We need an electric cylinder for a builder of assembly and packing machines. They press, lift and position with it for two shifts a day, and a stopped line hurts them more than anything else. The stroke is 200 mm, with 1,800 N at the rod in both directions and at least 200 mm/s under that load. It should return to a position within 0.05 mm. Some units stand upright with 180 kg on the rod, which must stay up when the power fails. The rod may not twist more than 1.5 degrees, and it must carry 5 kg hung across its tip with no outside guide. Plan for 1,000 km of rod travel at a mean of two thirds of full load.

It replaces air cylinders, so the front must suit ISO 15552 size 40 mounts: four M6 threads on a 38 mm square, full to 16 mm deep, and a 35 d11 boss. The rod thread is M12 x 1.25. Their tool plates are 12 mm thick and sit on it between two full nuts. They stock one servo motor: 230 V, 600 W, 1.9 N m, 3,000 rpm, 76 mm square flange, 70 mm pilot, four screws on a 90 mm circle, 14 x 30 mm shaft. It can be had with a brake. A fitter must be able to change the motor or an end-of-travel switch with the cylinder bolted in place. Retracted, it has to fit in 700 mm of length, 90 mm of width and 125 mm of height, sockets included, and weigh under 6.5 kg. The air is dusty and things get splashed, so IP54.

We expect to build 300 a year. We have the usual machine shop for turning, milling, grinding, sheet work and welding, and the usual outside firms for castings, mouldings, profiles, forgings, gears, plating and catalogue motion parts.

# The design

## What the motor must become

The motor is fixed at 1.9 N m and 3,000 rpm. It has to give 1,800 N and 200 mm/s at the rod. I allow 300 N for the drag of seals, guides and bearings, so the drive needs 2,100 N.

| Option | Result | Verdict |
|---|---|---|
| Trapezoidal screw, 5 mm lead, about 40% efficient | 2π × 0.4 × 1.9 / 0.005 = 955 N | too weak |
| Ball screw, 10 mm lead, 90% | 1,070 N | too weak |
| Ball screw, 2.5 mm lead | 125 mm/s | too slow |
| **Ball screw, 5 mm lead** | 2,150 N, 250 mm/s | chosen |
| Motor beside the barrel | 54 + 76 = 130 mm across | over both 90 and 125 mm |
| **Motor in line** | 617 mm at the inner software limit | chosen |

The drive limits torque to 2.5 N m, which gives 2,800 N. I size the thrust path for that peak.

## A screw inside the rod

The screw turns in place. Its nut travels and pushes a hollow 22 mm rod. The rod's 16 mm bore takes a 14 mm screw with 1 mm all round.

With the piston on the front buffer, 258 mm of screw, from the nut's middle to the bearings', is in compression. With an 11.2 mm root it buckles at π² × 206,000 × 772 / 258² = 24 kN, eight times the peak.

The rod's thinnest section is the relief behind its M20 x 1 thread, 18.6 over 16 mm. There the peak gives 2,800 / 71 = 40 MPa. Tightening to 30 N m gives about 7.5 kN, or 106 MPa. Together that is 146 MPa, under half of the 305 MPa or so at which normalised C45 yields. Fatigue at the relief's notch has still to be worked out.

## Keeping the rod straight and stopping its twist

A flatted rod would stop the twist but leave gaps under a round wiper lip. I keep the rod round and put two acetal shoes on the piston, in grooves inside the barrel. At 2.5 N m each shoe takes 2.5 / (2 × 0.019) = 66 N on 3 x 32 mm, or 0.7 MPa. With a side load as well, one shoe may carry the whole torque, at 1.4 MPa. Their 0.3 mm of play allows 0.3 / 19 rad = 0.9 degrees.

A 20 mm bronze bush in the front cap and an acetal band on the piston share the side load. With the rod 200 mm out, the load hangs 287 mm ahead of the bush's middle, and the band is 85 mm behind it. Five kilos then put 49.05 × 287 / 85 = 166 N on the band and 215 N on the bush, about 0.5 MPa on each. The grooves are at the sides, so the band bears up and down on plain bore, broken only by the 5 mm grease port, which its 10 mm width bridges.

## Where the thrust ends

Two 7200 B angular contact bearings sit back to back in the rear cap and take thrust both ways. A threaded ring holds the outer rings and a locknut holds the inner ones. The coupling carries torque only.

Four M6 screws hold each end of the barrel. At 6 N m the rear ones clamp with about 5 kN each, against a 700 N share of the peak.

The front screws have 11 mm heads with M6 female threads. Their faces lie 1 mm ahead of the cap's step and form the mounting plane.

## A motor that plugs in

A one-piece coupling would need an access hole to clamp its second half. I use two jaw hubs, each keyed and clamped in the open, with a polyurethane spider between them. The motor plugs in with 0.8 mm of end float.

The motor is ordered with its 2 N m brake. With 180 kg on the rod, the screw drives back with 1,800 × 0.005 × 0.9 / 2π = 1.3 N m. Before release, upright units also need a second spring-applied brake, on the screw side of the coupling, that holds the load with the motor off and helps the motor's brake to stop it. Its torque has to be worked out and the thrust path rechecked, since both brakes together can load it beyond 2,800 N; screw and coupling housing must grow longer, and the housing wider, within the 83 mm and 0.7 kg still free. The model still lacks this second brake, the longer screw and the larger housing.

## Stopping short of the buffers

There are 10 mm between each software limit and its rubber buffer. Magnetic switches in the underside slots trip 1 mm past the limit. Lowering 180 kg at full speed, I estimate 1.3 mm of delay and 6.2 mm of braking, which leaves 1.5 mm. That is to be tested.

## Materials and processes at 300 a year

| Pieces | Material | Process and what it asks |
|---|---|---|
| Barrel, coupling housing | aluminium 6063-T6 | one extrusion, about 100 m a year; slots, guides and screw channels come from the die, seats are bored |
| Front and rear cap | aluminium 6061-T6 | turned, then squared on the mill; seats concentric |
| Motor flange | aluminium 6061-T6 | milled from plate |
| Rod | steel C45 | tube, threaded, ground, hard chromed |
| Rod end, cap screws, retainer, locknut | steel C45 | turned; reliefs behind the rod end's threads |
| Piston | aluminium 6061-T6 | turned, milled; one thread for rod and nut |
| Hubs | aluminium 7075-T6 | turned, milled, slit, broached |
| Wear band, tip bush, shoes | acetal | turned or milled |
| Buffers | nitrile rubber | cut from sheet |

Bought: motor, ball screw and nut, bearings, spider, bronze bush, seals, O-rings, magnets, switches, breather, grease plug, slot cover, clips, pins, keys, jam nut and the other screws.

## Sealing and wiring

A wiper and a rod seal guard the front. O-rings seal every joint between barrel and motor. The moving rod displaces π/4 × 21.9² × 250 = 94 cm³/s, which passes a sintered breather underneath.

Power and brake share one M17 socket on the motor, and encoder and thermistor share the other. The switch leads run in the slots to M8 plugs, clipped under the barrel. No wire runs inside the cylinder.

## Assembly and service

1. Bearings, retainer, buffer and O-rings go into the rear cap.
2. Piston, nut, screw, rod and rod end are joined. The piston is held by its flats, so the shoes take no tightening torque.
3. The screw goes through the bearings and is locked; the barrel slides over the piston.
4. Screw hub, coupling housing and flange follow, then the front cap, the motor and last the switches.

Two windows in the underside let a switch out with both caps on. Grease goes in through a plugged port when the rod is at its inner software limit.

## Check against the brief

| Target | Verdict |
|---|---|
| 200 mm stroke | met, plus 10 mm to each buffer |
| 1,800 N | not shown yet: 2,150 − 1,800 leaves 350 N for a drag that I only guess at 300 N; it must be measured, and seals or bearing preload eased if it is higher |
| 200 mm/s | met, 250 |
| 0.05 mm repeatability | to be tested; I expect 0.02 |
| Twist 1.5° | met when new at nominal sizes, 0.9; 1.5° comes at 0.5 mm of play, so the tolerances of groove and shoe must be set to leave room for wear within the other 0.2 mm; shoe wear to be tested |
| 5 kg across the tip | met at full reach for bearing pressure, 0.5 MPa where sintered bronze and acetal take over 5 |
| Hold 180 kg | missed if the power fails on the way down: only 0.7 N m is left to brake the load, so that stop needs the second brake and is to be tested before release; met at rest, 2 N m against 1.3 |
| 1,000 km | screw met: (11.7 / 1.5)³ × 5 = 2,370 km with drag included; the bearings need a rating of 0.57 × 1.5 × 200^(1/3) = 5.0 kN each, to be confirmed; sliding parts to be tested |
| 700 x 90 x 125 mm | met, 617 x 76 x 109.5 without the second brake |
| 6.5 kg | met by estimate, 5.3 to 5.8 without the second brake |
| IP54 | to be tested, with the pressure across the breather |
| ISO 15552 front | met; thread full from 3.5 to 17 mm deep, behind the driving socket |
| Plate and two nuts | met: 12 + 2 × 10.8 = 33.6 mm on 38 mm of thread |
| Motor and switch changed in place | met, with the limits below |
| 300 a year | suits these processes; not costed |

Weak spots that stay open; the buyer has yet to be asked about the first four:

- Play alone lets the loaded tip sink about 0.5 mm, and heavier side loads need an outside guide.
- The motor's screws sit in its corner reliefs and need a ball-end driver at 12 degrees.
- Brake and encoder leave with the motor, so a raised load must be propped first and the axis referenced again afterwards.
- Switches and grease port are reached from below, so that side must stay open.
- The 1.5 mm left before the buffer is thin. If the test uses it up, the 10 mm reserve must grow, out of the same 83 mm that the second brake needs.

design.py (build123d, millimetres) builds the pieces and their assembly, and ends with product, the parts list, where each made piece names the folder of its shop programs. Its other words: bodies: what moves as one, the first standing still; joins: how the copies of a body hold; joints: a tree, each at 0 in the pose drawn; stops: copies that meet at the end of a range; couples: gears, screws, belts and cables; cables: drawn only; order: each copy with the way it comes from, and how far; show: about six seconds of the product at work; stands: false if it is held, hung or bolted down; mounted: what a wall, door or bench holds; yearly: how many are made in a year; spec: the ratings, loads, sizes and flows of such a product; drives: what moves each axis; tools: tool points with their payload; unit: two parts of one bought reducer or screw. Part 1 of 2:

FILE: design.py
"""Electric cylinder, size 40, stroke 200: ball screw 14 x 5 and an in-line servo motor."""
import math

from build123d import *

# Pieces lie along X, the rod toward -X. Turned contours are lists of (x, diameter) or (x, diameter, chamfer).

# Ratings
STROKE = 200
LEAD = 5
RESERVE = 2 * LEAD
MOTOR_TORQUE, TORQUE_LIMIT, MOTOR_RPM, EFFICIENCY = 1.9, 2.5, 3000, 0.9  # the limit is set in the servo drive
THRUST = 1800  # rated, at the rod end; motor and screw give 300 more, for the drag of seals, guides and bearings

# Fits
SLIP = 0.04  # pilots that line the motor up with the screw
SPIGOT_PLAY = 0.08  # the rod bush swells the front spigot by 0.03
PRESS = 0.06  # between faces of IT7
LEAD_IN = 0.5
EDGE = 0.3
DRILL_POINT = 140
CLEAR = {4: 4.5, 5: 5.5, 6: 6.6}  # clearance holes
COARSE = {2.5: 0.45, 3: 0.5, 4: 0.7, 5: 0.8, 6: 1}  # pitches
FINE = 1  # pitch of the turned threads
SET_SCREW_L = 4

# Extruded profile of barrel and coupling housing
PROFILE_W, PROFILE_R = 54, 4
BOLT_SQUARE, BOLT_D = 38, 6  # ISO 15552, size 40
SLOT_Y, SLOT_MOUTH, SLOT_W, SLOT_LIP, SLOT_DEPTH = 11, 5, 6.4, 1.4, 5.2  # T-slots for cylinder switches
GROOVE_W, GROOVE_DEPTH = 7, 3
DIE_R = 0.5
BORE = 35  # drawn to H10
GUIDE_W, GUIDE_TOP = 8, 21
BARREL_L, HOUSING_L = 297, 42
SEAT_D, BARREL_SEAT_L = 44, 9  # for the spigots and their O-rings; the coupling housing is bored through
BARREL_TAP_L = 22
DOWEL_D, DOWEL_L, DOWEL_AT, DOWEL_DEPTH, DOWEL_HOLE_L, DOWEL_CLEAR = 3, 8, (-23.5, 11), 5, 6, 3.3
PORT_D, PORT_L, PORT_SEAT_D, PORT_SEAT_L, BREATHER_X = 5, 5, 7, 3, 16  # grease port and breather, flush in the underside
WINDOW_X, WINDOW_L, WINDOW_W, WINDOW_DEPTH = 120, 34, 7, 2  # where the switches enter the underside slots

# Caps
FRONT_CAP_L, REAR_CAP_L = 20, 22
STEP_D, STEP_L = 40, 8
BOSS_D, BOSS_PLAY, BOSS_L = 35, 0.15, 11  # ISO 15552, size 40: 35 d11
CAP_SLOT_DEPTH = 4
SPIGOT_L, PILOT_L = 8, 6
ORING_BORE, ORING_CORD, ORING_GROOVE_D, ORING_GROOVE_W, ORING_AT = 41, 1.5, 41.6, 2, 3  # squeezed 20%
BUFFER_D, BUFFER_BORE, BUFFER_T, BUFFER_SUNK, BUFFER_PLAY = 34, 24, 5, 1.5, 0.4  # 90 Shore A
WELL_D, REAR_LIP_L = 36, 4  # each buffer lies down a well, where it can bulge and the piston can follow it
SEAL_D, SEAL_L, WIPER_L, LAND_D, LAND_L = 28, 5, 5, 23, 4  # housings for 22 x 28 rod seals
BUSH_D, BUSH_L, BUSH_CLOSING = 30, 20, 0.03  # the bush's bore closes by so much as it is pressed in

# Cap screws with a female mounting thread; their four faces are the mounting plane, 1 ahead of the cap's step
HEAD_D, HEAD_L, HEAD_PROUD, HEAD_BORE = 11, 25, STEP_L + 1, 11.5
SHANK_L, HEX_AF, HEX_L, HEX_PILOT = 20, 6, 3.5, 6.2
FEMALE_L, FEMALE_DRILL_L = 20, 22  # full thread to 17 deep, where ISO 15552, size 40, asks 16

# Rod
ROD_D, ROD_PLAY, ROD_BORE = 22, 0.1, 16  # the chrome takes 0.04 of the play
STUD_D, STUD_PITCH, STUD_L = 12, 1.25, 40  # the thread of ISO 15552, size 40, extended
COLLAR_L, COLLAR_AF, ROD_OUT = 7, 19, 13
PLUG_D, PLUG_L = 18, 20  # thread between rod end and rod
ROD_THREAD_D, ROD_THREAD_L, ROD_PILOT_L = 20, 12, 4
RELIEF_L = 2  # thread reliefs

# Piston
PISTON_D, PISTON_L = 34, 68
PISTON_AF, PISTON_FLAT_AT, PISTON_FLAT_L = 30, 20, 14  # spanner flats
MAGNET_D, MAGNET_BORE, MAGNET_L, MAGNET_AT, MAGNET_GAP = 33, 27, 5, 5, 0.5  # two halves, sunk in a groove behind the face that meets the buffer
BAND_T, BAND_L, BAND_AT, BAND_GAP, BAND_PLAY = 1.5, 10, 55, 2, 0.2  # the band meets the bore before the rod can cock in its bush
SLIDE_PLAY = 0.3  # on extruded and drawn faces
SHOE_L, SHOE_AT, SHOE_FLOOR = 40, 33, 14.5  # each flank bears on 3 x 32: 0.45 MPa at the rated thrust, greased
LOCK_AT, LOCK_D = 31, 4
GREASE_AT, GREASE_D, GREASE_MOUTH, GREASE_GROOVE = 46, 2, 4, 0.5
BLEED_D = 1  # meters the shoes' grease, so that the nut gets the larger share
VENT_D = 2

# Ball screw 14 x 5 with a threaded-nose nut
SCREW_D, BALL_D, BALL_CIRCLE, CIRCUITS = 14, 3.175, 14.5, 5
NUT_D, NUT_L, NUT_NOSE_L = 26, 40, 10  # the nose's ten turns in the piston bear 39 kN
TRACK_TURNS = 56
SHOULDER_D, SHOULDER_L = 15, 4
JOURNAL_D, JOURNAL_L = 10, 17
DRIVE_D, DRIVE_L, DRIVE_HEX = 8, 13, 4  # a key in its hexagon socket holds the screw against the locknut
TIP_D, TIP_L, TIP_BUSH_L, TIP_BUSH_AF = 8, 14, 10, 14.4
CLIP_GROOVE, CLIP_D, CLIP_T = 6, 12, 0.7  # DIN 6799

# Fixed bearing: two 7200 B, back to back
BEARING_D, BEARING_L, BEARING_AT, LIP_D = 30, 9, 0, 25
RETAINER_D, RETAINER_L, RETAINER_PIN_D, RETAINER_PIN_CIRCLE, RETAINER_PIN_DEPTH = 33, 8, 2, 28, 3
RETAINER_BORE = 24  # a ring nut on the outer rings alone; its seven turns bear 45 kN
LOCKNUT_D, LOCKNUT_L, LOCKNUT_NOSE_L, LOCKNUT_AF, LOCKNUT_SET_D = 20, 16, 9, 17, 3

# Jaw coupling
HUB_D, SCREW_HUB_L, MOTOR_HUB_L = 32, 12, 16  # one seats on the locknut, the other on the motor shaft's shoulder
JAW_L, JAW_BORE, JAWS, JAW_ANGLE, JAW_LEAD_IN = 11, 20, 3, 30, 1
SPIDER_L, SPIDER_BORE, SPIDER_PIP = 10, 15, 0.6  # its pips leave 0.8 of end float between the hubs
SLIT_W, SLIT_END = 1.5, 11
CLAMP_D, CLAMP_L, CLAMP_Y, CLAMP_SEAT, CLAMP_NOTCH = 4, 12, 11, 4, 8
KEYS = {8: (2, 1.2, 1), 14: (5, 3, 2.3)}  # DIN 6885 by shaft: width, depth in the shaft, depth in the hub
KEY_L, HUB_PLAY = 10, 0.02

# Motor flange
FLANGE_W, FLANGE_R, FLANGE_L = 76, 8, 14
FLANGE_BORE, FLANGE_FLOOR = 35, 4.5
HOUSING_SCREW_L, HOUSING_SCREW_BORE = 80, 11  # through flange, housing and rear cap, 11.5 into the barrel
MOTOR_PILOT_D, MOTOR_PILOT_L, RECESS_L = 70, 2.5, 3  # servo flange, pilot 70
MOTOR_CIRCLE, MOTOR_BOLT_D, MOTOR_BOLT_L = 90, 5, 16  # servo flange, PCD 90
MOTOR_SEAL_BORE, MOTOR_SEAL_CORD, MOTOR_SEAL_GAP = 35, 2.5, 2  # an O-ring on the motor's face, inside the screws' counterbores, squeezed 20%

# Servo motor, from its flange face
MOTOR_W, MOTOR_CUT, MOTOR_BLEND, MOTOR_EAR_L = 76, 6, 6, 6
MOTOR_SEAMS, MOTOR_L, SEAM, COVER_EDGE = (16, 87, 99), 140, 0.4, 1.5
RELIEF_AT, CORE_D, RUN_OUT = 19, 66, (38, 46)
RIB_AT, RIB_D = 24.5, 9
TIE_BOLT_D, TIE_BOLT_L, TIE_BOLT_SUNK = 4, 130, 4.5
SOCKET_X, SOCKET_Y, SOCKET_Z = 121, 14, 62
ELBOW_D, ELBOW_L, STEM_W, STEM_BASE, STEM_BASE_T, STEM_NECK = 17, 40, 16, 19, 3, 11
MOUTH_D, MOUTH_L, RING_D, RING_L, SWIVEL_D = 17, 10, 19, 6, 18  # the mouth is the M17 x 1 thread for the plug's coupling nut
INSERT_D = 12.6
STUB_D, EARTH_AT, EARTH_D, EARTH_L = 16, (0, 29), 5.6, 3  # the sockets' thread and the earth stud
SHAFT_D, SHAFT_L, SHAFT_SHOULDER = 14, 30, 4
STATOR_D, STATOR_BORE, STATOR_AT, STATOR_L, STATOR_SLOTS, WINDING_L = 60, 33, 26, 50, 9, 8
TOOTH_TIP, STATOR_MOUTH = 1.5, 2.5  # each slot opens to the bore, which lets the winding in and keeps the tooth tips from shorting the magnets
ROTOR_D, ROTOR_CORE, ROTOR_SEAT, POLES = 32, 27, 20, 8
FRONT_BEARING, REAR_BEARING = (17, 35, 10), (12, 28, 8)  # 6003 and 6001
FRONT_BEARING_AT, REAR_BEARING_AT = 6, 87
BRAKE_D, BRAKE_L, BRAKE_DISC_D, BRAKE_DISC_T = 45, 18, 38, 2
BOARD_D, BOARD_AT, BOARD_T, DISC_D, DISC_BORE, DISC_HUB_L = 45, 128, 1.6, 28, 8, 3
COVER_WALL, WIRE_WAY, WIRE_WAY_AT = 3.5, 8, (SOCKET_Y, 23)

# Limit switches in the underside slots
SWITCH_L, SWITCH_SCREW_AT, SWITCH_SCREW_D, SWITCH_SCREW_L = 26, 4, 2.5, 5
# Each trips 1 past its software limit. Lowering 180 kg at full speed, the rod runs on 1.3 in 5 ms of delay and 6.2 at the torque limit, and stands 1.5 short of the buffer.
SENSOR_AT, SENSOR_REACH, SWITCH_TRIP = 10, 5, 1  # the magnet works a switch within its reach either way, and so keeps it tripped up to the buffer
LEAD_D, LEAD_LEAVES = 2.2, 250
M8_PLUG_D, M8_PLUG_L, M8_PLUG_X, M8_WAIST_D, M8_WAIST_AT = 9, 32, 275, 8, 12
PLUG_CLIP_L, PLUG_CLIP_WALL, PLUG_CLIP_MOUTH, PLUG_DROP = 8, 1, 7, 5.5
SNAP_WALL, SNAP_BARB = 0.7, 0.4

# Stations along X; zero is the barrel's front end
AXIS_Z = MOTOR_W / 2
NOSE_X = -FRONT_CAP_L - STEP_L - BOSS_L
SHOULDER_X = NOSE_X - ROD_OUT
TIP_X = SHOULDER_X - STUD_L
ROD_X = SHOULDER_X + COLLAR_L
BUSH_X = NOSE_X + WIPER_L + LAND_L + SEAL_L
FRONT_FLOOR, REAR_FLOOR = BUSH_X + BUSH_L, BEARING_AT - REAR_LIP_L  # what the buffers lie on, each in its cap's coordinates
TRAVEL = STROKE + 2 * RESERVE
PISTON_X = FRONT_FLOOR + BUFFER_T + TRAVEL
ROD_L = PISTON_X + ROD_PILOT_L + ROD_THREAD_L - ROD_X
NUT_X = PISTON_X + PISTON_L - NUT_L
BEARING_X = BARREL_L + BEARING_AT
LOCKNUT_X = BEARING_X + 2 * BEARING_L
DRIVE_X = LOCKNUT_X + LOCKNUT_L - 1
TRACK_X = BEARING_X - SHOULDER_L - TRACK_TURNS * LEAD
SCREW_HUB_X = LOCKNUT_X + LOCKNUT_L
SPIDER_X = SCREW_HUB_X + SCREW_HUB_L + JAW_L - SPIDER_L
HOUSING_X = BARREL_L + REAR_CAP_L
FLANGE_X = HOUSING_X + HOUSING_L
MOTOR_X = FLANGE_X + FLANGE_L
MOTOR_HUB_X = MOTOR_X - SHAFT_SHOULDER
GREASE_X = PISTON_X - RESERVE + GREASE_AT  # under the piston's grease hole when the rod is at its inner software limit

HALF = PROFILE_W / 2
CORNERS = [(1, 1), (-1, 1), (-1, -1), (1, -1)]
BOLTS = [(y * BOLT_SQUARE / 2, z * BOLT_SQUARE / 2) for y, z in CORNERS]
MOTOR_BOLTS = [(y * MOTOR_CIRCLE / 8 ** 0.5, z * MOTOR_CIRCLE / 8 ** 0.5) for y, z in CORNERS]
RIBS = [(y * RIB_AT, z * RIB_AT) for y, z in CORNERS]
SHOE_W = GUIDE_W - SLIDE_PLAY
SHOE_H = GUIDE_TOP - SLIDE_PLAY - SHOE_FLOOR
POCKET_W, POCKET_L = SHOE_W - 0.1, SHOE_L - 0.1
BAND_D = BORE - BAND_PLAY
BAND_GROOVE_D = BAND_D - 2 * BAND_T
TIP_BUSH_D = ROD_BORE - SLIDE_PLAY
FRONT_SEAT_DEPTH = HEAD_L - HEAD_PROUD
VENT_AT = (ROD_PILOT_L + ROD_THREAD_L + PISTON_L - NUT_L - NUT_NOSE_L) / 2
MOTOR_SEAL_D, MOTOR_SEAL_DEPTH = MOTOR_SEAL_BORE + 2 * MOTOR_SEAL_CORD, MOTOR_PILOT_L + MOTOR_SEAL_GAP
LOCKNUT_SET_AT = (LOCKNUT_NOSE_L + LOCKNUT_L) / 2
JAW_PLACES = [90 + k * 360 / JAWS for k in range(JAWS)]


# Sketches and features that several pieces share

def core(d, pitch=None):
    """Tap drill of a metric thread."""
    return d - (pitch or COARSE[d])


def chamfered(contour):
    """A contour's corners as (x, diameter), with its chamfers drawn out."""
    out = []
    for k, (x, d, *size) in enumerate(contour):
        if not size:
            out.append((x, d))
            continue
        for other in (contour[k - 1], contour[(k + 1) % len(contour)]):
            dx, dr = other[0] - x, (other[1] - d) / 2
            step = size[0] / math.hypot(dx, dr)
            out.append((x + dx * step, d + 2 * dr * step))
    return out


def half_section(outside, inside=None):
    """The face that is revolved about X; both contours run toward +X."""
    inside = inside or [(outside[0][0], 0), (outside[-1][0], 0)]
    corners = [(x, d / 2) for x, d in chamfered(outside + inside[::-1])]
    return Face(Wire.make_polygon(corners[::-1]))


def ring_section(x0, x1, d, bore=0, edge=0):
    size = (edge,) if edge else ()
    return half_section([(x0, d, *size), (x1, d, *size)], [(x0, bore), (x1, bore)])


def rounded(corners, plane):
    """A face from corners (u, v, radius)."""
    with BuildSketch() as sketch:
        with BuildLine():
            Polyline([c[:2] for c in corners], close=True)
        make_face()
        for radius in sorted({c[2] for c in corners} - {0}):
            spots = [Vector(c[:2]) for c in corners if c[2] == radius]
            fillet([v for v in sketch.vertices() if any((v.center() - s).length < 1e-6 for s in spots)], radius)
    return plane * sketch.sketch


def across(x, way=1):
    """The plane across the axis at x, with (u, v) = (y, z); way -1 looks toward the rod, with (u, v) = (y, -z)."""
    return Plane((x, 0, 0), x_dir=(0, 1, 0), z_dir=(way, 0, 0))


def drilling(at, way, steps, mouth=0):
    """The room of a hole from `at` along `way`: steps of (diameter, depth), a drill's point and a chamfered mouth."""
    contour, top = [], 0
    for d, depth in steps:
        contour += [(top, d), (depth, d)]
        top = depth
    if mouth:
        contour[:1] = [(0, steps[0][0] + 2 * mouth), (mouth, steps[0][0])]
    point = steps[-1][0] / 2 / math.tan(math.radians(DRILL_POINT / 2))
    face = Face(Wire.make_polygon([(0, 0, 0), *[(d / 2, 0, z) for z, d in contour], (0, 0, top + point)]))
    return Plane(at, z_dir=way) * Solid.revolve(face, 360, Axis.Z)


def whole(quarter):
    """An outline from its first quarter, mirrored about both axes."""
    half = quarter + [(-u, v, r) for u, v, r in quarter[::-1]]
    return half + [(u, -v, r) for u, v, r in half[::-1]]


def profile_section():
    """The extrusion: switch slots above and below, a groove in each side, the bore with its guides, four screw channels."""
    lip, floor = HALF - SLOT_LIP, HALF - SLOT_DEPTH
    flank = [(SLOT_MOUTH / 2, HALF, DIE_R), (SLOT_MOUTH / 2, lip, 0), (SLOT_W / 2, lip, DIE_R), (SLOT_W / 2, floor, DIE_R)]
    slot = [(SLOT_Y + u, v, r) for u, v, r in flank] + [(SLOT_Y - u, v, r) for u, v, r in flank[::-1]]
    quarter = [(HALF - GROOVE_DEPTH, GROOVE_W / 2, 2 * DIE_R), (HALF, GROOVE_W / 2, DIE_R), (HALF, HALF, PROFILE_R), *slot]
    with BuildSketch(Plane.YZ) as section:
        add(rounded(whole(quarter), Plane.XY))
        Circle(BORE / 2, mode=Mode.SUBTRACT)
        RectangleRounded(2 * GUIDE_TOP, GUIDE_W, DIE_R, mode=Mode.SUBTRACT)
        fillet([v for v in section.vertices() if abs(v.center().length - BORE / 2) < 1e-6], DIE_R)
        with Locations(*BOLTS):
            Circle(core(BOLT_D) / 2, mode=Mode.SUBTRACT)
    return section.sketch


def seats(length, d, depth, lead_in):
    """Both bored ends of a cut of the profile."""
    seat = [(0, d + 2 * lead_in), (lead_in, d), (depth, d)]
    return [half_section(seat), half_section([(length - x, size) for x, size in seat[::-1]])]


def o_ring_groove(x):
    return ring_section(x - ORING_GROOVE_W / 2, x + ORING_GROOVE_W / 2, SEAT_D, ORING_GROOVE_D)


def dowel_holes(*faces, d=DOWEL_D):
    """A dowel's hole in each face (x, way into the piece)."""
    return [drilling((x, *DOWEL_AT), (way, 0, 0), [(d, DOWEL_HOLE_L)], EDGE) for x, way in faces]


# Frame

def make_barrel():
    with BuildPart() as barrel:
        extrude(profile_section(), BARREL_L, dir=(1, 0, 0))
        revolve(seats(BARREL_L, SEAT_D, BARREL_SEAT_L, LEAD_IN), Axis.X, mode=Mode.SUBTRACT)
        with BuildSketch(across(0), across(BARREL_L - BARREL_TAP_L)):
            with Locations(*BOLTS):
                Circle(BOLT_D / 2)
        extrude(amount=BARREL_TAP_L, mode=Mode.SUBTRACT)
        add(dowel_holes((0, 1), (BARREL_L, -1)), mode=Mode.SUBTRACT)
        with Locations(*[Plane((x, 0, -HALF), z_dir=(0, 0, -1)) for x in (BREATHER_X, GREASE_X)]):  # breather and grease port
            CounterBoreHole(PORT_D / 2, PORT_SEAT_D / 2, PORT_SEAT_L, HALF)
        with BuildSketch(Plane.XY.offset(-HALF)):  # a switch is changed through these, with both caps on
            with Locations((WINDOW_X, SLOT_Y), (WINDOW_X, -SLOT_Y)):
                SlotOverall(WINDOW_L, WINDOW_W)
        extrude(amount=WINDOW_DEPTH, mode=Mode.SUBTRACT)
    return barrel.part


def make_coupling_housing():
    with BuildPart() as housing:
        extrude(profile_section(), HOUSING_L, dir=(1, 0, 0))
        with BuildSketch(Plane.YZ):
            with Locations(*BOLTS):
                Circle(CLEAR[BOLT_D] / 2)
        extrude(amount=HOUSING_L, mode=Mode.SUBTRACT)
        revolve(seats(HOUSING_L, SEAT_D, HOUSING_L - 1, LEAD_IN), Axis.X, mode=Mode.SUBTRACT)
        add(dowel_holes((0, 1), (HOUSING_L, -1)), mode=Mode.SUBTRACT)
    return housing.part


SPIGOT_D, PILOT_D = SEAT_D - SPIGOT_PLAY, SEAT_D - SLIP
STEP_X = -FRONT_CAP_L - STEP_L
FRONT_CAP_BOSS = [(NOSE_X, BOSS_D - BOSS_PLAY, 1), (STEP_X, BOSS_D - BOSS_PLAY), (STEP_X, STEP_D, 1), (-FRONT_CAP_L, STEP_D)]
FRONT_CAP_SPIGOT = [(0, SPIGOT_D), (SPIGOT_L, SPIGOT_D, 1)]
FRONT_CAP_WIPER = [(NOSE_X, SEAL_D, LEAD_IN), (NOSE_X + WIPER_L, SEAL_D), (NOSE_X + WIPER_L, LAND_D)]
FRONT_CAP_SEAT = [(BUSH_X - SEAL_L, LAND_D), (BUSH_X - SEAL_L, SEAL_D), (BUSH_X, SEAL_D, EDGE), (BUSH_X, BUSH_D),
                  (FRONT_FLOOR, BUSH_D, LEAD_IN), (FRONT_FLOOR, BUFFER_D), (FRONT_FLOOR + BUFFER_SUNK, BUFFER_D, EDGE), (FRONT_FLOOR + BUFFER_SUNK, WELL_D), (SPIGOT_L, WELL_D, LEAD_IN)]


def make_front_cap():
    with BuildPart() as cap:
        with BuildSketch(across(-FRONT_CAP_L)):
            RectangleRounded(PROFILE_W, PROFILE_W, PROFILE_R)
            with GridLocations(2 * SLOT_Y, PROFILE_W, 2, 2):
                Rectangle(SLOT_MOUTH, 2 * CAP_SLOT_DEPTH, mode=Mode.SUBTRACT)
            with GridLocations(PROFILE_W, 0, 2, 1):
                Rectangle(2 * GROOVE_DEPTH, GROOVE_W, mode=Mode.SUBTRACT)
            Circle(WELL_D / 2, mode=Mode.SUBTRACT)
        extrude(amount=FRONT_CAP_L)
        revolve(half_section(FRONT_CAP_BOSS + [(-FRONT_CAP_L, SPIGOT_D), FRONT_CAP_SPIGOT[1]], FRONT_CAP_WIPER + FRONT_CAP_SEAT), Axis.X)
        revolve(o_ring_groove(ORING_AT), Axis.X, mode=Mode.SUBTRACT)
        with Locations(across(-FRONT_CAP_L, -1)):
            with Locations(*BOLTS):
                CounterBoreHole(CLEAR[BOLT_D] / 2, HEAD_BORE / 2, FRONT_SEAT_DEPTH, FRONT_CAP_L)
        add(dowel_holes((0, -1), d=DOWEL_CLEAR), mode=Mode.SUBTRACT)
    return cap.part


REAR_END = REAR_CAP_L + PILOT_L
SEAT_END = BEARING_AT + 2 * BEARING_L - 1  # the outer rings stand 1 proud, for the retainer to bear on
REAR_CAP_SPIGOT = [(-SPIGOT_L, SPIGOT_D, 1), (0, SPIGOT_D)]
REAR_CAP_PILOT = [(REAR_CAP_L, PILOT_D), (REAR_END, PILOT_D, LEAD_IN)]
REAR_CAP_RECESS = [(-SPIGOT_L, WELL_D, LEAD_IN), (REAR_FLOOR - BUFFER_SUNK, WELL_D), (REAR_FLOOR - BUFFER_SUNK, BUFFER_D, EDGE), (REAR_FLOOR, BUFFER_D), (REAR_FLOOR, LIP_D)]
REAR_CAP_SEAT = [(BEARING_AT, LIP_D), (BEARING_AT, BEARING_D), (SEAT_END, BEARING_D, LEAD_IN), (SEAT_END, RETAINER_D), (REAR_END, RETAINER_D, EDGE)]
RETAINER_RELIEF_D = RETAINER_D + 0.4


def make_rear_cap():
    with BuildPart() as cap:
        with BuildSketch(across(0)):
            RectangleRounded(PROFILE_W, PROFILE_W, PROFILE_R)
            Circle(BUFFER_D / 2, mode=Mode.SUBTRACT)
        extrude(amount=REAR_CAP_L)
        revolve(half_section(REAR_CAP_SPIGOT + [(0, PILOT_D), REAR_CAP_PILOT[1]], REAR_CAP_RECESS + REAR_CAP_SEAT), Axis.X)
        revolve([o_ring_groove(-ORING_AT), o_ring_groove(REAR_CAP_L + ORING_AT)], Axis.X, mode=Mode.SUBTRACT)
        revolve(ring_section(SEAT_END, SEAT_END + RELIEF_L, RETAINER_RELIEF_D), Axis.X, mode=Mode.SUBTRACT)
        with Locations(across(REAR_CAP_L)):
            with Locations(*BOLTS):
                Hole(CLEAR[BOLT_D] / 2, REAR_CAP_L)
        add(dowel_holes((0, 1), (REAR_CAP_L, -1), d=DOWEL_CLEAR), mode=Mode.SUBTRACT)
    return cap.part


def make_motor_flange():
    with BuildPart() as flange:
        with BuildSketch(across(0)):
            RectangleRounded(FLANGE_W, FLANGE_W, FLANGE_R)
        extrude(amount=FLANGE_L)
        chamfer(flange.edges().filter_by(Plane.YZ), EDGE)
        revolve(half_section([(-PILOT_L, PILOT_D, LEAD_IN), (0, PILOT_D)]), Axis.X)
        recess = [(FLANGE_L - RECESS_L, MOTOR_PILOT_D), (FLANGE_L - LEAD_IN, MOTOR_PILOT_D), (FLANGE_L, MOTOR_PILOT_D + 2 * LEAD_IN)]
        seal_seat = [(FLANGE_L - MOTOR_SEAL_DEPTH, MOTOR_SEAL_D), (FLANGE_L - RECESS_L, MOTOR_SEAL_D)]
        revolve(half_section([(-PILOT_L, FLANGE_BORE), (FLANGE_L - MOTOR_SEAL_DEPTH, FLANGE_BORE), *seal_seat, *recess]), Axis.X, mode=Mode.SUBTRACT)
        revolve(o_ring_groove(-ORING_AT), Axis.X, mode=Mode.SUBTRACT)
        with Locations(across(FLANGE_L)):
            with Locations(*BOLTS):
                CounterBoreHole(CLEAR[BOLT_D] / 2, HOUSING_SCREW_BORE / 2, FLANGE_L - FLANGE_FLOOR, FLANGE_L)
            with Locations(*MOTOR_BOLTS):
                Hole(MOTOR_BOLT_D / 2, FLANGE_L)
        add(dowel_holes((0, 1), d=DOWEL_CLEAR), mode=Mode.SUBTRACT)
    return flange.part


CAP_SCREW_OUTSIDE = [(-HEAD_L, HEAD_D, 0.8), (0, HEAD_D, EDGE), (0, BOLT_D), (SHANK_L, BOLT_D, 0.7)]


def make_cap_screw():
    """Holds the front cap to the barrel; its head takes the M6 screw of a mount. The origin is under the head."""
    with BuildPart() as screw:
        revolve(half_section(CAP_SCREW_OUTSIDE), Axis.X)
        add(drilling((-HEAD_L, 0, 0), (1, 0, 0), [(BOLT_D, FEMALE_L), (core(BOLT_D), FEMALE_DRILL_L)]), mode=Mode.SUBTRACT)
        with BuildSketch(across(-HEAD_L)):
            RegularPolygon(HEX_AF / 2, 6, major_radius=False)
            Circle(HEX_PILOT / 2)
        extrude(amount=HEX_L, mode=Mode.SUBTRACT)
    return screw.part


def make_buffer():
    with BuildPart() as buffer:
        with BuildSketch(Plane.YZ):
            Circle((BUFFER_D - BUFFER_PLAY) / 2)
            Circle(BUFFER_BORE / 2, mode=Mode.SUBTRACT)
        extrude(amount=BUFFER_T)
    return buffer.part


RETAINER_OUTSIDE = [(0, RETAINER_D, 0.7), (RETAINER_L, RETAINER_D, 0.7)]
RETAINER_INSIDE = [(0, RETAINER_BORE, EDGE), (RETAINER_L, RETAINER_BORE, EDGE)]
RETAINER_PINS = [(way * RETAINER_PIN_CIRCLE / 2, 0) for way in (1, -1)] + [(0, way * RETAINER_PIN_CIRCLE / 2) for way in (1, -1)]


def make_bearing_retainer():
    with BuildPart() as retainer:
        revolve(half_section(RETAINER_OUTSIDE, RETAINER_INSIDE), Axis.X)
        add([drilling((RETAINER_L, y, z), (-1, 0, 0), [(RETAINER_PIN_D, RETAINER_PIN_DEPTH)]) for y, z in RETAINER_PINS], mode=Mode.SUBTRACT)
    return retainer.part


# Rod and piston

GROUND_D = ROD_D - ROD_PLAY
ROD_SHOULDER = ROD_L - ROD_THREAD_L
ROD_TAP_L = PLUG_L + 2
ROD_OUTSIDE = [(0, GROUND_D, LEAD_IN), (ROD_SHOULDER, GROUND_D, EDGE), (ROD_SHOULDER, ROD_THREAD_D), (ROD_L, ROD_THREAD_D, 0.7)]
ROD_INSIDE = [(0, PLUG_D, EDGE), (ROD_TAP_L, PLUG_D), (ROD_TAP_L, core(PLUG_D, FINE)), (ROD_TAP_L + 3, core(PLUG_D, FINE)), (ROD_TAP_L + 3, ROD_BORE), (ROD_L, ROD_BORE, LEAD_IN)]
ROD_RELIEF_D = ROD_THREAD_D - 1.4


def make_rod():
    with BuildPart() as rod:
        revolve(half_section(ROD_OUTSIDE, ROD_INSIDE), Axis.X)
        revolve(ring_section(ROD_SHOULDER, ROD_SHOULDER + RELIEF_L, ROD_D, ROD_RELIEF_D), Axis.X, mode=Mode.SUBTRACT)
    return rod.part


ROD_END_OUTSIDE = [(-STUD_L, STUD_D, 1), (0, STUD_D), (0, GROUND_D, LEAD_IN), (COLLAR_L, GROUND_D, EDGE), (COLLAR_L, PLUG_D), (COLLAR_L + PLUG_L, PLUG_D, 0.7)]
STUD_RELIEF_D, PLUG_RELIEF_D, FLAT_L = STUD_D - 1.8, PLUG_D - 1.4, COLLAR_L - 1.5


def make_rod_end():
    with BuildPart() as end:
        revolve(half_section(ROD_END_OUTSIDE), Axis.X)
        revolve(ring_section(-RELIEF_L, 0, ROD_D, STUD_RELIEF_D), Axis.X, mode=Mode.SUBTRACT)
        revolve(ring_section(COLLAR_L, COLLAR_L + RELIEF_L, ROD_D, PLUG_RELIEF_D), Axis.X, mode=Mode.SUBTRACT)
        with BuildSketch(across(0)):  # spanner flats
            with GridLocations(COLLAR_AF + ROD_D, 0, 2, 1):
                Rectangle(ROD_D, ROD_D)
        extrude(amount=FLAT_L, mode=Mode.SUBTRACT)
    return end.part


NUT_POCKET_D, NUT_POCKET_AT = NUT_D + 0.2, PISTON_L - NUT_L
MAGNET_GROOVE, MAGNET_SEAT_D = (MAGNET_AT - 0.1, MAGNET_AT + MAGNET_L + 0.1), MAGNET_BORE - 0.1
PISTON_OUTSIDE = [(0, PISTON_D, LEAD_IN), (PISTON_L, PISTON_D, LEAD_IN)]
PISTON_INSIDE = [(0, ROD_D, LEAD_IN), (ROD_PILOT_L, ROD_D), (ROD_PILOT_L, ROD_THREAD_D), (NUT_POCKET_AT, ROD_THREAD_D), (NUT_POCKET_AT, NUT_POCKET_D), (PISTON_L, NUT_POCKET_D, LEAD_IN)]
BAND_GROOVE = (BAND_AT - 0.1, BAND_AT + BAND_L + 0.1)
GREASE_RING, GREASE_RING_D = (GREASE_AT - 2, GREASE_AT + 2), NUT_POCKET_D + 2 * GREASE_GROOVE


def make_piston():
    with BuildPart() as piston:
        revolve(half_section(PISTON_OUTSIDE, PISTON_INSIDE), Axis.X)
        revolve([ring_section(*MAGNET_GROOVE, BORE, MAGNET_SEAT_D), ring_section(*BAND_GROOVE, BORE, BAND_GROOVE_D)], Axis.X, mode=Mode.SUBTRACT)
        with BuildSketch(Plane.XZ.offset(SHOE_FLOOR), Plane.XZ.offset(-SHOE_FLOOR - SHOE_H)):
            with Locations((SHOE_AT, 0)):
                SlotOverall(POCKET_L, POCKET_W)
        extrude(amount=SHOE_H, mode=Mode.SUBTRACT)
        with Locations(*[(PISTON_FLAT_AT, 0, way * (PISTON_AF + PISTON_D) / 2) for way in (1, -1)]):  # spanner flats
            Box(PISTON_FLAT_L, PISTON_D, PISTON_D, mode=Mode.SUBTRACT)
        with BuildSketch():  # the nut's set screw, and the vent of the rod's bore
            with Locations((LOCK_AT, 0)):
                Circle(LOCK_D / 2)
            with Locations((VENT_AT, 0)):
                Circle(VENT_D / 2)
        extrude(amount=PISTON_D, mode=Mode.SUBTRACT)
        # The gun's needle seats in the cone; the groove takes the grease to the nut's hole at whatever angle its thread leaves it, and bleeds some through each shoe.
        revolve(ring_section(*GREASE_RING, GREASE_RING_D), Axis.X, mode=Mode.SUBTRACT)
        add(drilling((GREASE_AT, 0, -PISTON_D / 2), (0, 0, 1), [(GREASE_D, PISTON_D / 2)], (GREASE_MOUTH - GREASE_D) / 2), mode=Mode.SUBTRACT)
        with Locations(Plane((GREASE_AT, 0, 0), z_dir=(0, 1, 0))):
            Cylinder(GREASE_D / 2, PISTON_D, mode=Mode.SUBTRACT)
    return piston.part


SHOE_BLEEDS = [(way * (GREASE_AT - SHOE_AT), 0) for way in (-1, 1)]


def make_shoe():
    with BuildPart() as shoe:
        with BuildSketch():
            SlotOverall(SHOE_L, SHOE_W)
        extrude(amount=SHOE_H)
        chamfer(shoe.edges().filter_by(Plane.XY), EDGE)
        with Locations(*SHOE_BLEEDS):  # grease reaches the guide with the shoe either way round
            Hole(BLEED_D / 2)
    return shoe.part


BAND_OUTSIDE = [(0, BAND_D, EDGE), (BAND_L, BAND_D, EDGE)]
BAND_INSIDE = [(0, BAND_GROOVE_D, EDGE), (BAND_L, BAND_GROOVE_D, EDGE)]


def make_wear_band():
    with BuildPart() as band:
        revolve(half_section(BAND_OUTSIDE, BAND_INSIDE), Axis.X)
        Box(3 * BAND_L, BAND_GAP, BAND_D, align=(Align.CENTER, Align.CENTER, Align.MIN), mode=Mode.SUBTRACT)
    return band.part


# Spindle

TIP_BUSH_OUTSIDE = [(0, TIP_BUSH_D, 0.8), (TIP_BUSH_L, TIP_BUSH_D, 0.8)]
TIP_BUSH_INSIDE = [(0, TIP_D, EDGE), (TIP_BUSH_L, TIP_D, EDGE)]


def make_tip_bush():
    with BuildPart() as bush:
        revolve(half_section(TIP_BUSH_OUTSIDE, TIP_BUSH_INSIDE), Axis.X)
        Box(3 * TIP_BUSH_L, TIP_BUSH_AF, ROD_BORE, mode=Mode.INTERSECT)  # two flats let the air in the rod pass
    return bush.part


LOCKNUT_OUTSIDE = [(0, SHOULDER_D, EDGE), (LOCKNUT_NOSE_L, SHOULDER_D), (LOCKNUT_NOSE_L, LOCKNUT_D, LEAD_IN), (LOCKNUT_L, LOCKNUT_D, LEAD_IN)]
LOCKNUT_INSIDE = [(0, JOURNAL_D, EDGE), (LOCKNUT_L, JOURNAL_D, EDGE)]


def make_locknut():
    with BuildPart() as nut:
        revolve(half_section(LOCKNUT_OUTSIDE, LOCKNUT_INSIDE), Axis.X)
        with BuildSketch(across(0)):
            RegularPolygon(LOCKNUT_AF / 2, 6, major_radius=False)
        extrude(amount=LOCKNUT_L, mode=Mode.INTERSECT)
        with BuildSketch(Plane.XY):
            with Locations((LOCKNUT_SET_AT, 0)):
                Circle(LOCKNUT_SET_D / 2)
        extrude(amount=LOCKNUT_D, mode=Mode.SUBTRACT)
    return nut.part


def hub_outside(length):
    return [(0, HUB_D, LEAD_IN), (length + JAW_L, HUB_D, LEAD_IN)]


def hub_inside(bore, length):
    return [(0, bore, LEAD_IN), (length, bore), (length, JAW_BORE), (length + JAW_L, JAW_BORE, LEAD_IN)]


def sectors(x, places, angle, radius, wider=0):
    """Wedges across the axis, each `angle` wide about its place, their flanks moved out by `wider`."""
    half = math.radians(angle / 2)
    apex = -wider / math.sin(half)
    tip = [(apex, 0), *[(radius, way * (radius - apex) * math.tan(half)) for way in (-1, 1)]]
    return [across(x) * Rot(0, 0, place) * Face(Wire.make_polygon(tip)) for place in places]


def flared(x, way, places, angle):
    """The mouths of such wedges at x, widened to a lead-in; `way` points into the piece."""
    return zip(sectors(x, places, angle, HUB_D, JAW_LEAD_IN), sectors(x + way * JAW_LEAD_IN, places, angle, HUB_D))


def clamp_hub(bore, length):
    key_w, _, key_depth = KEYS[bore]
    gaps, gap_angle = [a + 180 / JAWS for a in JAW_PLACES], 360 / JAWS - JAW_ANGLE
    with BuildPart() as hub:
        revolve(half_section(hub_outside(length), hub_inside(bore, length)), Axis.X)
        extrude(sectors(length, gaps, gap_angle, HUB_D), JAW_L, dir=(1, 0, 0), mode=Mode.SUBTRACT)
        for mouth in flared(length + JAW_L, -1, gaps, gap_angle):
            loft(mouth, ruled=True, mode=Mode.SUBTRACT)
        with BuildSketch(across(0)):  # keyway and slit
            Rectangle(key_w, bore / 2 + key_depth, align=(Align.CENTER, Align.MIN))
            with Locations((-SLIT_END, 0)):
                Rectangle(HUB_D, SLIT_W, align=(Align.MIN, Align.CENTER))
        extrude(amount=length, mode=Mode.SUBTRACT)
        with BuildSketch(Plane.XY.offset(CLAMP_SEAT)):  # notch for the clamp screw's head
            with Locations((length / 2, CLAMP_Y + HUB_D / 2)):
                SlotCenterToCenter(HUB_D, CLAMP_NOTCH, rotation=90)
        extrude(amount=HUB_D, mode=Mode.SUBTRACT)
        add(drilling((length / 2, CLAMP_Y, CLAMP_SEAT), (0, 0, -1), [(CLEAR[CLAMP_D], CLAMP_SEAT), (CLAMP_D, HUB_D)]), mode=Mode.SUBTRACT)
    return hub.part


def make_screw_hub():
    return clamp_hub(DRIVE_D, SCREW_HUB_L)


def make_motor_hub():
    return clamp_hub(SHAFT_D, MOTOR_HUB_L)


# Bought: ball screw, bearings, seals and small parts

def keyseat(x, d):
    """The seat of a key in the top of a shaft of diameter d."""
    width, depth, _ = KEYS[d]
    with BuildSketch(Plane((x, 0, d / 2 - depth))) as seat:
        SlotOverall(KEY_L, width)
    return seat.sketch


def make_key(d):
    with BuildPart() as key:
        extrude(keyseat(0, d), KEYS[d][0], dir=(0, 0, 1))
    return key.part


def make_ball_screw():
    """The origin is the shoulder that bears on the fixed bearing."""
    track, drive = TRACK_X - BEARING_X, DRIVE_X - BEARING_X
    clip, tip_d, drive_d = track - TIP_BUSH_L - 0.2, TIP_D - 0.06, DRIVE_D - HUB_PLAY
    with BuildPart() as screw:
        revolve(half_section([(track - TIP_L, tip_d, LEAD_IN), (track, tip_d), (track, SCREW_D), (-SHOULDER_L, SCREW_D), (-SHOULDER_L, SHOULDER_D, LEAD_IN), (0, SHOULDER_D, EDGE),
                              (0, JOURNAL_D), (drive, JOURNAL_D, LEAD_IN), (drive, drive_d), (drive + DRIVE_L, drive_d, LEAD_IN)]), Axis.X)
        revolve(ring_section(clip - CLIP_T - 0.05, clip, TIP_D, CLIP_GROOVE), Axis.X, mode=Mode.SUBTRACT)
        extrude(keyseat(SCREW_HUB_X + SCREW_HUB_L / 2 - BEARING_X, DRIVE_D), DRIVE_D, dir=(0, 0, 1), mode=Mode.SUBTRACT)
        with BuildSketch(across(drive + DRIVE_L)):
            RegularPolygon(DRIVE_HEX / 2, 6, major_radius=False)
        extrude(amount=-DRIVE_HEX, mode=Mode.SUBTRACT)
        turn = Edge.make_helix(LEAD, LEAD, BALL_CIRCLE / 2, normal=(1, 0, 0))
        ball = Face(Wire.make_circle(BALL_D / 2 + 0.05, Plane(turn @ 0, z_dir=turn % 0)))
        groove = Solid.sweep(ball, Wire([turn]), is_frenet=True)
        add([Pos(track + k * LEAD, 0, 0) * groove for k in range(-1, TRACK_TURNS - 1)], mode=Mode.SUBTRACT)
    return screw.part


def make_ball_nut():
    """The origin is the shoulder behind its threaded nose."""
    with BuildPart() as nut:
        revolve(half_section([(-NUT_NOSE_L, ROD_THREAD_D, 0.7), (0, ROD_THREAD_D), (0, NUT_D, LEAD_IN), (NUT_L, NUT_D, LEAD_IN)],
                             [(-NUT_NOSE_L, SCREW_D + 0.1), (NUT_L, SCREW_D + 0.1)]), Axis.X)
        revolve(ring_section(NUT_L - 0.5, NUT_L, SCREW_D + 4), Axis.X, mode=Mode.SUBTRACT)  # wiper
        for k in range(CIRCUITS):  # return buttons
            with Locations(Rot((k + 1) * 360 / CIRCUITS, 0, 0) * Pos(9 + k * LEAD * (1 + 1 / CIRCUITS), 0, NUT_D / 2)):
                Cylinder(3.5, 2, mode=Mode.SUBTRACT)
        add([drilling((NUT_L, 0, way * (NUT_D / 2 - 2.2)), (-1, 0, 0), [(2, 3)]) for way in (1, -1)], mode=Mode.SUBTRACT)  # for a pin spanner
        add(drilling((GREASE_AT - NUT_POCKET_AT, 0, -NUT_D / 2), (0, 0, 1), [(GREASE_D, NUT_D / 2)]), mode=Mode.SUBTRACT)  # grease hole
    return nut.part


def bearing_rings(bore, d, width, balls):
    """Inner ring, and outer ring with its balls."""
    pitch, depth = (bore + d) / 4, (d - bore) / 2
    ball = 0.28 * depth
    with BuildPart() as inner:
        revolve(half_section([(0, bore + 0.64 * depth), (width, bore + 0.64 * depth)], [(0, bore, EDGE), (width, bore, EDGE)]), Axis.X)
        with Locations(across(width / 2)):
            Torus(pitch, ball, mode=Mode.SUBTRACT)
    with BuildPart() as outer:
        revolve(ring_section(0, width, d, d - 0.6 * depth, LEAD_IN), Axis.X)
        with Locations(across(width / 2)):
            with PolarLocations(pitch, balls):
                Sphere(ball - 0.02)
    return inner.part, outer.part


def make_spider():
    gaps = [JAW_PLACES[0] + k * 180 / JAWS for k in range(2 * JAWS)]
    with BuildPart() as spider:
        revolve(ring_section(0, SPIDER_L, HUB_D - 1, SPIDER_BORE, LEAD_IN), Axis.X)
        extrude(sectors(0, gaps, JAW_ANGLE, HUB_D), SPIDER_L, dir=(1, 0, 0), mode=Mode.SUBTRACT)
        for mouth in (*flared(0, 1, gaps, JAW_ANGLE), *flared(SPIDER_L, -1, gaps, JAW_ANGLE)):
            loft(mouth, ruled=True, mode=Mode.SUBTRACT)
        revolve(ring_section(0, SPIDER_L, JAW_BORE - 0.4, SPIDER_BORE), Axis.X)
        with BuildSketch(across(-SPIDER_PIP)):  # pips that keep the hubs apart
            with PolarLocations((HUB_D + JAW_BORE) / 4, 2 * JAWS, JAW_PLACES[0] + 90 / JAWS):
                Circle(1.5)
        extrude(amount=SPIDER_L + 2 * SPIDER_PIP)
    return spider.part


def make_rod_bush():
    """Sintered bronze, filled with oil."""
    with BuildPart() as bush:
        revolve(half_section([(0, BUSH_D + PRESS, EDGE), (BUSH_L, BUSH_D + PRESS, EDGE)], [(0, ROD_D + BUSH_CLOSING, LEAD_IN), (BUSH_L, ROD_D + BUSH_CLOSING, LEAD_IN)]), Axis.X)
    return bush.part


def make_wiper():
    lip = ROD_D - 0.5
    with BuildPart() as wiper:
        revolve(half_section([(-1.5, lip + 1.5), (0, ROD_D + 3), (0, SEAL_D + 0.15), (WIPER_L, SEAL_D + 0.15, EDGE)], [(-1.5, lip), (2, ROD_D + 1), (WIPER_L, ROD_D + 1)]), Axis.X)
    return wiper.part


def make_rod_seal():
    """A U-cup, open toward the barrel."""
    length, middle = SEAL_L - 0.5, (ROD_D + SEAL_D) / 2
    with BuildPart() as seal:
        revolve(half_section([(0, SEAL_D - 0.4), (length, SEAL_D + 0.4), (length, middle + 1), (length / 2, middle)], [(0, ROD_D + 0.4), (length, ROD_D - 0.6), (length, middle - 1)]), Axis.X)
    return seal.part


def make_o_ring(bore, cord):
    with BuildPart() as ring:
        Torus((bore + cord) / 2, cord / 2)
    return ring.part


def make_magnet():
    """The upper half of the ring."""
    with BuildPart() as magnet:
        revolve(ring_section(0, MAGNET_L, MAGNET_D, MAGNET_BORE, EDGE), Axis.X)
        split(bisect_by=Plane.XY.offset(MAGNET_GAP / 2))
    return magnet.part


def make_socket_screw(d, length):
    """ISO 4762."""
    head, key = {3: (5.5, 2.5), 4: (7, 3), 5: (8.5, 4), 6: (10, 5)}[d]
    with BuildPart() as screw:
        Cylinder(head / 2, d, align=(Align.CENTER, Align.CENTER, Align.MIN))
        Cylinder(d / 2, length, align=(Align.CENTER, Align.CENTER, Align.MAX))
        chamfer([screw.edges().sort_by(Axis.Z)[k] for k in (0, -1)], d / 10)
        with BuildSketch(Plane.XY.offset(d)):
            RegularPolygon(key / 2, 6, major_radius=False)
        extrude(amount=-0.55 * d, mode=Mode.SUBTRACT)
    return screw.part


def make_set_screw(d, length):
    """ISO 4026."""
    with BuildPart() as screw:
        Cylinder(d / 2, length, align=(Align.CENTER, Align.CENTER, Align.MAX))
        chamfer(screw.edges().sort_by(Axis.Z)[0], 0.12 * d)
        with BuildSketch():
            RegularPolygon(d / 4, 6, major_radius=False)
        extrude(amount=-0.4 * length, mode=Mode.SUBTRACT)
    return screw.part


JAM_NUT_AF, JAM_NUT_L = 18, 10.8  # ISO 4032 M12


def make_jam_nut():
    with BuildPart() as nut:
        with BuildSketch():
            RegularPolygon(JAM_NUT_AF / 2, 6, major_radius=False)
            Circle(STUD_D / 2, mode=Mode.SUBTRACT)
        extrude(amount=JAM_NUT_L)
        crown = [(0, JAM_NUT_AF), (1.2, JAM_NUT_AF + 3), (JAM_NUT_L - 1.2, JAM_NUT_AF + 3), (JAM_NUT_L, JAM_NUT_AF)]
        revolve(Rot(0, -90, 0) * half_section(crown), Axis.Z, mode=Mode.INTERSECT)
    return nut.part


def make_dowel():
    """ISO 8752 spring pin, as its hole squeezes it."""
    with BuildPart() as dowel:
        Cylinder((DOWEL_D + PRESS) / 2, DOWEL_L, align=(Align.CENTER, Align.CENTER, Align.MIN))
        chamfer(dowel.edges().filter_by(GeomType.CIRCLE), EDGE)
        Hole(DOWEL_D / 2 - 0.6)
        Box(DOWEL_D, 0.2, DOWEL_L, align=(Align.MIN, Align.CENTER, Align.MIN), mode=Mode.SUBTRACT)
    return dowel.part


def make_clip():
    with BuildPart() as clip:
        with BuildSketch():
            Circle(CLIP_D / 2)
            Circle(CLIP_GROOVE / 2, mode=Mode.SUBTRACT)
            Rectangle(CLIP_D, 0.85 * CLIP_GROOVE, align=(Align.MIN, Align.CENTER), mode=Mode.SUBTRACT)
        extrude(amount=CLIP_T)
    return clip.part


def make_breather():
    with BuildPart() as breather:
        Cylinder((PORT_SEAT_D - 0.6) / 2, PORT_SEAT_L, align=(Align.CENTER, Align.CENTER, Align.MIN))
        Cylinder(PORT_D / 2, PORT_L, align=(Align.CENTER, Align.CENTER, Align.MAX))
        Hole(1.2, PORT_L)
        Cylinder(1.2, 1.5, align=(Align.CENTER, Align.CENTER, Align.MIN))  # sintered filter
        with Locations((0, 0, PORT_SEAT_L)):  # screwdriver slot
            Box(PORT_SEAT_D, 1, 2, mode=Mode.SUBTRACT)
    return breather.part


def make_grease_plug():
    with BuildPart() as plug:
        Cylinder((PORT_SEAT_D - 0.6) / 2, PORT_SEAT_L, align=(Align.CENTER, Align.CENTER, Align.MIN))
        Cylinder(PORT_D / 2, PORT_L, align=(Align.CENTER, Align.CENTER, Align.MAX))
        with BuildSketch(Plane.XY.offset(PORT_SEAT_L)):
            RegularPolygon(1.5, 6, major_radius=False)
        extrude(amount=-2.5, mode=Mode.SUBTRACT)
    return plug.part


SWITCH_H, SWITCH_NECK = SLOT_DEPTH - SLOT_LIP - 0.3, SLOT_LIP - 0.2


def slot_foot(length):
    """What slides along an underside slot. The origin is on the shoulders that its set screw presses down against the slot's lips."""
    with BuildPart() as foot:
        with BuildSketch(Plane.YZ):
            RectangleRounded(SLOT_W - 0.4, SWITCH_H, 0.4, align=(Align.CENTER, Align.MIN))
            Rectangle(SLOT_MOUTH - 0.3, SWITCH_NECK, align=(Align.CENTER, Align.MAX))
        extrude(amount=length)
        with Locations((SWITCH_SCREW_AT, 0, 0)):
            Hole(SWITCH_SCREW_D / 2)
    return foot.part


def make_limit_switch():
    """Its lead leaves toward +X."""
    return slot_foot(SWITCH_L)

def make_switch_plug():
    with BuildPart() as plug:
        revolve(half_section([(0, 4), (8, M8_PLUG_D - 2), (8, M8_PLUG_D, LEAD_IN), (M8_PLUG_L - 7, M8_PLUG_D, LEAD_IN), (M8_PLUG_L - 7, 8), (M8_PLUG_L, 8, LEAD_IN)]), Axis.X)
        revolve(ring_section(M8_WAIST_AT - 0.1, M8_WAIST_AT + PLUG_CLIP_L + 0.1, M8_PLUG_D, M8_WAIST_D), Axis.X, mode=Mode.SUBTRACT)
        revolve(ring_section(M8_PLUG_L - 6, M8_PLUG_L, 5.5), Axis.X, mode=Mode.SUBTRACT)
        with BuildSketch(across(M8_PLUG_L - 6)):  # three pins, unevenly spaced as a key
            with Locations((-1.6, 0), (1.6, 0), (0, 1.6)):
                Circle(0.5)
        extrude(amount=5)
    return plug.part


def make_slot_cover():
    """Keeps the front switch's lead in its slot: two legs, barbed behind the lips. The origin is in the barrel's face."""
    half, inner = SLOT_MOUTH / 2, SLOT_MOUTH / 2 - SNAP_WALL
    leg = [(half, 0), (half, SLOT_LIP), (half + SNAP_BARB, SLOT_LIP), (half - 0.2, SLOT_DEPTH), (inner, SLOT_DEPTH), (inner, SNAP_WALL)]
    with BuildPart() as cover:
        with BuildSketch(Plane.YZ):
            add(Face(Wire.make_polygon(leg + [(-u, v) for u, v in leg[::-1]])))
        extrude(amount=LEAD_LEAVES - SLOT_COVER_X)
    return cover.part


def make_plug_clip():
    """Locked in its slot like a switch, it snaps round a plug between two shoulders, inside the flange's outline, and takes the pull off the lead."""
    with BuildPart() as clip:
        add(slot_foot(2 * PLUG_CLIP_L))
        with BuildSketch(across(PLUG_CLIP_L)):
            Rectangle(SLOT_MOUTH - 0.3, SLOT_LIP + PLUG_DROP, align=(Align.CENTER, Align.MAX))
            with Locations((0, -SLOT_LIP - PLUG_DROP)):
                Circle(M8_WAIST_D / 2 + PLUG_CLIP_WALL)
                Circle(M8_WAIST_D / 2, mode=Mode.SUBTRACT)
                Rectangle(PLUG_CLIP_MOUTH, M8_PLUG_D, align=(Align.CENTER, Align.MAX), mode=Mode.SUBTRACT)
        extrude(amount=PLUG_CLIP_L)
    return clip.part


# Bought: the servo motor. Its parts share one origin, the middle of its flange face

def motor_outline(inset=0):
    """A quarter of the motor's section: a square with cut and blended corners."""
    half = MOTOR_W / 2 - inset
    return [(half, half - MOTOR_CUT, MOTOR_BLEND), (half - MOTOR_CUT, half, MOTOR_BLEND)]


def motor_block(x0, x1):
    with BuildPart() as block:
        extrude(rounded(whole(motor_outline()), across(x0)), x1 - x0, dir=(1, 0, 0))
        chamfer(block.edges().group_by(Axis.X)[0], SEAM)
        if x1 < MOTOR_L:
            chamfer(block.edges().group_by(Axis.X)[-1], SEAM)
        else:
            fillet(block.edges().group_by(Axis.X)[-1], COVER_EDGE)
    return block.part


def tie_bolt_room():
    steps = [(7.5, TIE_BOLT_SUNK), (CLEAR[TIE_BOLT_D], MOTOR_L - MOTOR_SEAMS[0]), (TIE_BOLT_D, TIE_BOLT_SUNK + TIE_BOLT_L + 2)]
    return [drilling((MOTOR_L, y, z), (-1, 0, 0), steps) for y, z in RIBS]


def motor_reliefs():
    """The room for the mounting screws at the four corners, down to the round core, with a conical run-out."""
    with BuildPart() as reliefs:
        with BuildSketch(across(MOTOR_EAR_L)):
            with GridLocations(2 * RELIEF_AT + MOTOR_W / 2, 2 * RELIEF_AT + MOTOR_W / 2, 2, 2):
                Rectangle(MOTOR_W / 2, MOTOR_W / 2)
        extrude(amount=RUN_OUT[1] + 3 - MOTOR_EAR_L)
        revolve(half_section([(0, CORE_D), (RUN_OUT[0], CORE_D), (RUN_OUT[1], 1.3 * MOTOR_W), (RUN_OUT[1], 3 * MOTOR_W), (MOTOR_L, 3 * MOTOR_W)]), Axis.X, mode=Mode.SUBTRACT)
    return reliefs.part


def make_motor_front_shield():
    bore, d, width = FRONT_BEARING
    with BuildPart() as shield:
        add(motor_block(0, MOTOR_SEAMS[0]))
        add(motor_reliefs(), mode=Mode.SUBTRACT)
        with BuildSketch(across(0)):  # bosses for the tie bolts
            with Locations(*RIBS):
                Circle(RIB_D / 2 - 1)
        extrude(amount=MOTOR_SEAMS[0])
        with BuildSketch(across(0)):
            RectangleRounded(MOTOR_W, MOTOR_W, FLANGE_R)
        extrude(amount=MOTOR_EAR_L)
        revolve(half_section([(-MOTOR_PILOT_L, MOTOR_PILOT_D - SLIP, LEAD_IN), (0, MOTOR_PILOT_D - SLIP)]), Axis.X)
        revolve(half_section([(-MOTOR_PILOT_L, bore + 1), (FRONT_BEARING_AT - 1, bore + 1), (FRONT_BEARING_AT - 1, d - 5), (FRONT_BEARING_AT, d - 5), (FRONT_BEARING_AT, d), (MOTOR_SEAMS[0], d)]), Axis.X, mode=Mode.SUBTRACT)
        with Locations(across(MOTOR_EAR_L)):
            with Locations(*MOTOR_BOLTS):
                Hole(CLEAR[MOTOR_BOLT_D] / 2, MOTOR_EAR_L)
        add(tie_bolt_room(), mode=Mode.SUBTRACT)
    return shield.part


def make_motor_housing():
    x0, x1 = MOTOR_SEAMS[:2]
    with BuildPart() as housing:
        add(motor_block(x0, x1))
        add(motor_reliefs(), mode=Mode.SUBTRACT)
        with BuildSketch(across(x0)):  # ribs over the tie bolts
            with Locations(*RIBS):
                Circle(RIB_D / 2)
        extrude(amount=RUN_OUT[1] - x0)
        revolve(ring_section(x0, x1, STATOR_D), Axis.X, mode=Mode.SUBTRACT)
        add(tie_bolt_room(), mode=Mode.SUBTRACT)
    return housing.part


WIRE_WAYS = [(way * WIRE_WAY_AT[0], WIRE_WAY_AT[1]) for way in (-1, 1)]


def make_motor_rear_shield():
    x0, x1 = MOTOR_SEAMS[1:]
    bore, d, width = REAR_BEARING
    with BuildPart() as shield:
        add(motor_block(x0, x1))
        revolve(half_section([(x0, d), (REAR_BEARING_AT + width, d), (REAR_BEARING_AT + width, d - 4), (x1, d - 4)]), Axis.X, mode=Mode.SUBTRACT)
        with Locations(across(x1)):
            with Locations(*WIRE_WAYS):
                Hole(WIRE_WAY / 2, x1 - x0)
        add(tie_bolt_room(), mode=Mode.SUBTRACT)
    return shield.part


def make_earth_stud():
    with BuildPart() as stud:
        revolve(half_section([(0, EARTH_D + 1), (1, EARTH_D + 1), (1, EARTH_D), (EARTH_L, EARTH_D, LEAD_IN)]), Axis.X)
    return stud.part


def make_motor_cover():
    x0 = MOTOR_SEAMS[2]
    with BuildPart() as cover:
        add(motor_block(x0, MOTOR_L))
        extrude(rounded(whole(motor_outline(COVER_WALL)), across(x0)), MOTOR_L - COVER_WALL - x0, dir=(1, 0, 0), mode=Mode.SUBTRACT)
        with BuildSketch(Plane.XY):
            with Locations((SOCKET_X, SOCKET_Y), (SOCKET_X, -SOCKET_Y)):
                Circle(STUB_D / 2)
        extrude(amount=MOTOR_W, mode=Mode.SUBTRACT)
        with BuildSketch(across(x0)):
            with Locations(*RIBS):
                Circle(RIB_D / 2 + 0.5)
        extrude(amount=MOTOR_L - COVER_WALL - x0)
        add(tie_bolt_room(), mode=Mode.SUBTRACT)
    return cover.part


def make_motor_stator():
    with BuildPart() as stator:
        with BuildSketch(across(STATOR_AT)):
            Circle(STATOR_D / 2)
            Circle(STATOR_BORE / 2, mode=Mode.SUBTRACT)
            with PolarLocations(STATOR_BORE / 2, STATOR_SLOTS):
                Rectangle(2 * TOOTH_TIP, STATOR_MOUTH, mode=Mode.SUBTRACT)
        extrude(amount=STATOR_L)
        extrude(stator_slots(), STATOR_L, dir=(1, 0, 0), mode=Mode.SUBTRACT)
    return stator.part


def stator_slots(liner=0.0):
    inner, outer = STATOR_BORE / 2 + TOOTH_TIP + liner, STATOR_D / 2 - 4 - liner
    slot = Face(Wire.make_polygon([(inner, liner - 3.5), (outer, liner - 6), (outer, 6 - liner), (inner, 3.5 - liner)]))
    return [across(STATOR_AT) * Rot(0, 0, k * 360 / STATOR_SLOTS) * slot for k in range(STATOR_SLOTS)]


WINDING_END = STATOR_AT + STATOR_L + WINDING_L


def make_motor_winding():
    with BuildPart() as winding:
        extrude(stator_slots(0.2), STATOR_L, dir=(1, 0, 0))
        for x in (STATOR_AT - WINDING_L, STATOR_AT + STATOR_L):
            revolve(ring_section(x, x + WINDING_L, STATOR_D - 2, STATOR_BORE + 2, 1.5), Axis.X)
    return winding.part


BRAKE_DISC_AT = MOTOR_SEAMS[2] + 2.2
ENCODER_DISC_AT = BOARD_AT - 3
DISC_HUB_AT = ENCODER_DISC_AT - DISC_HUB_L
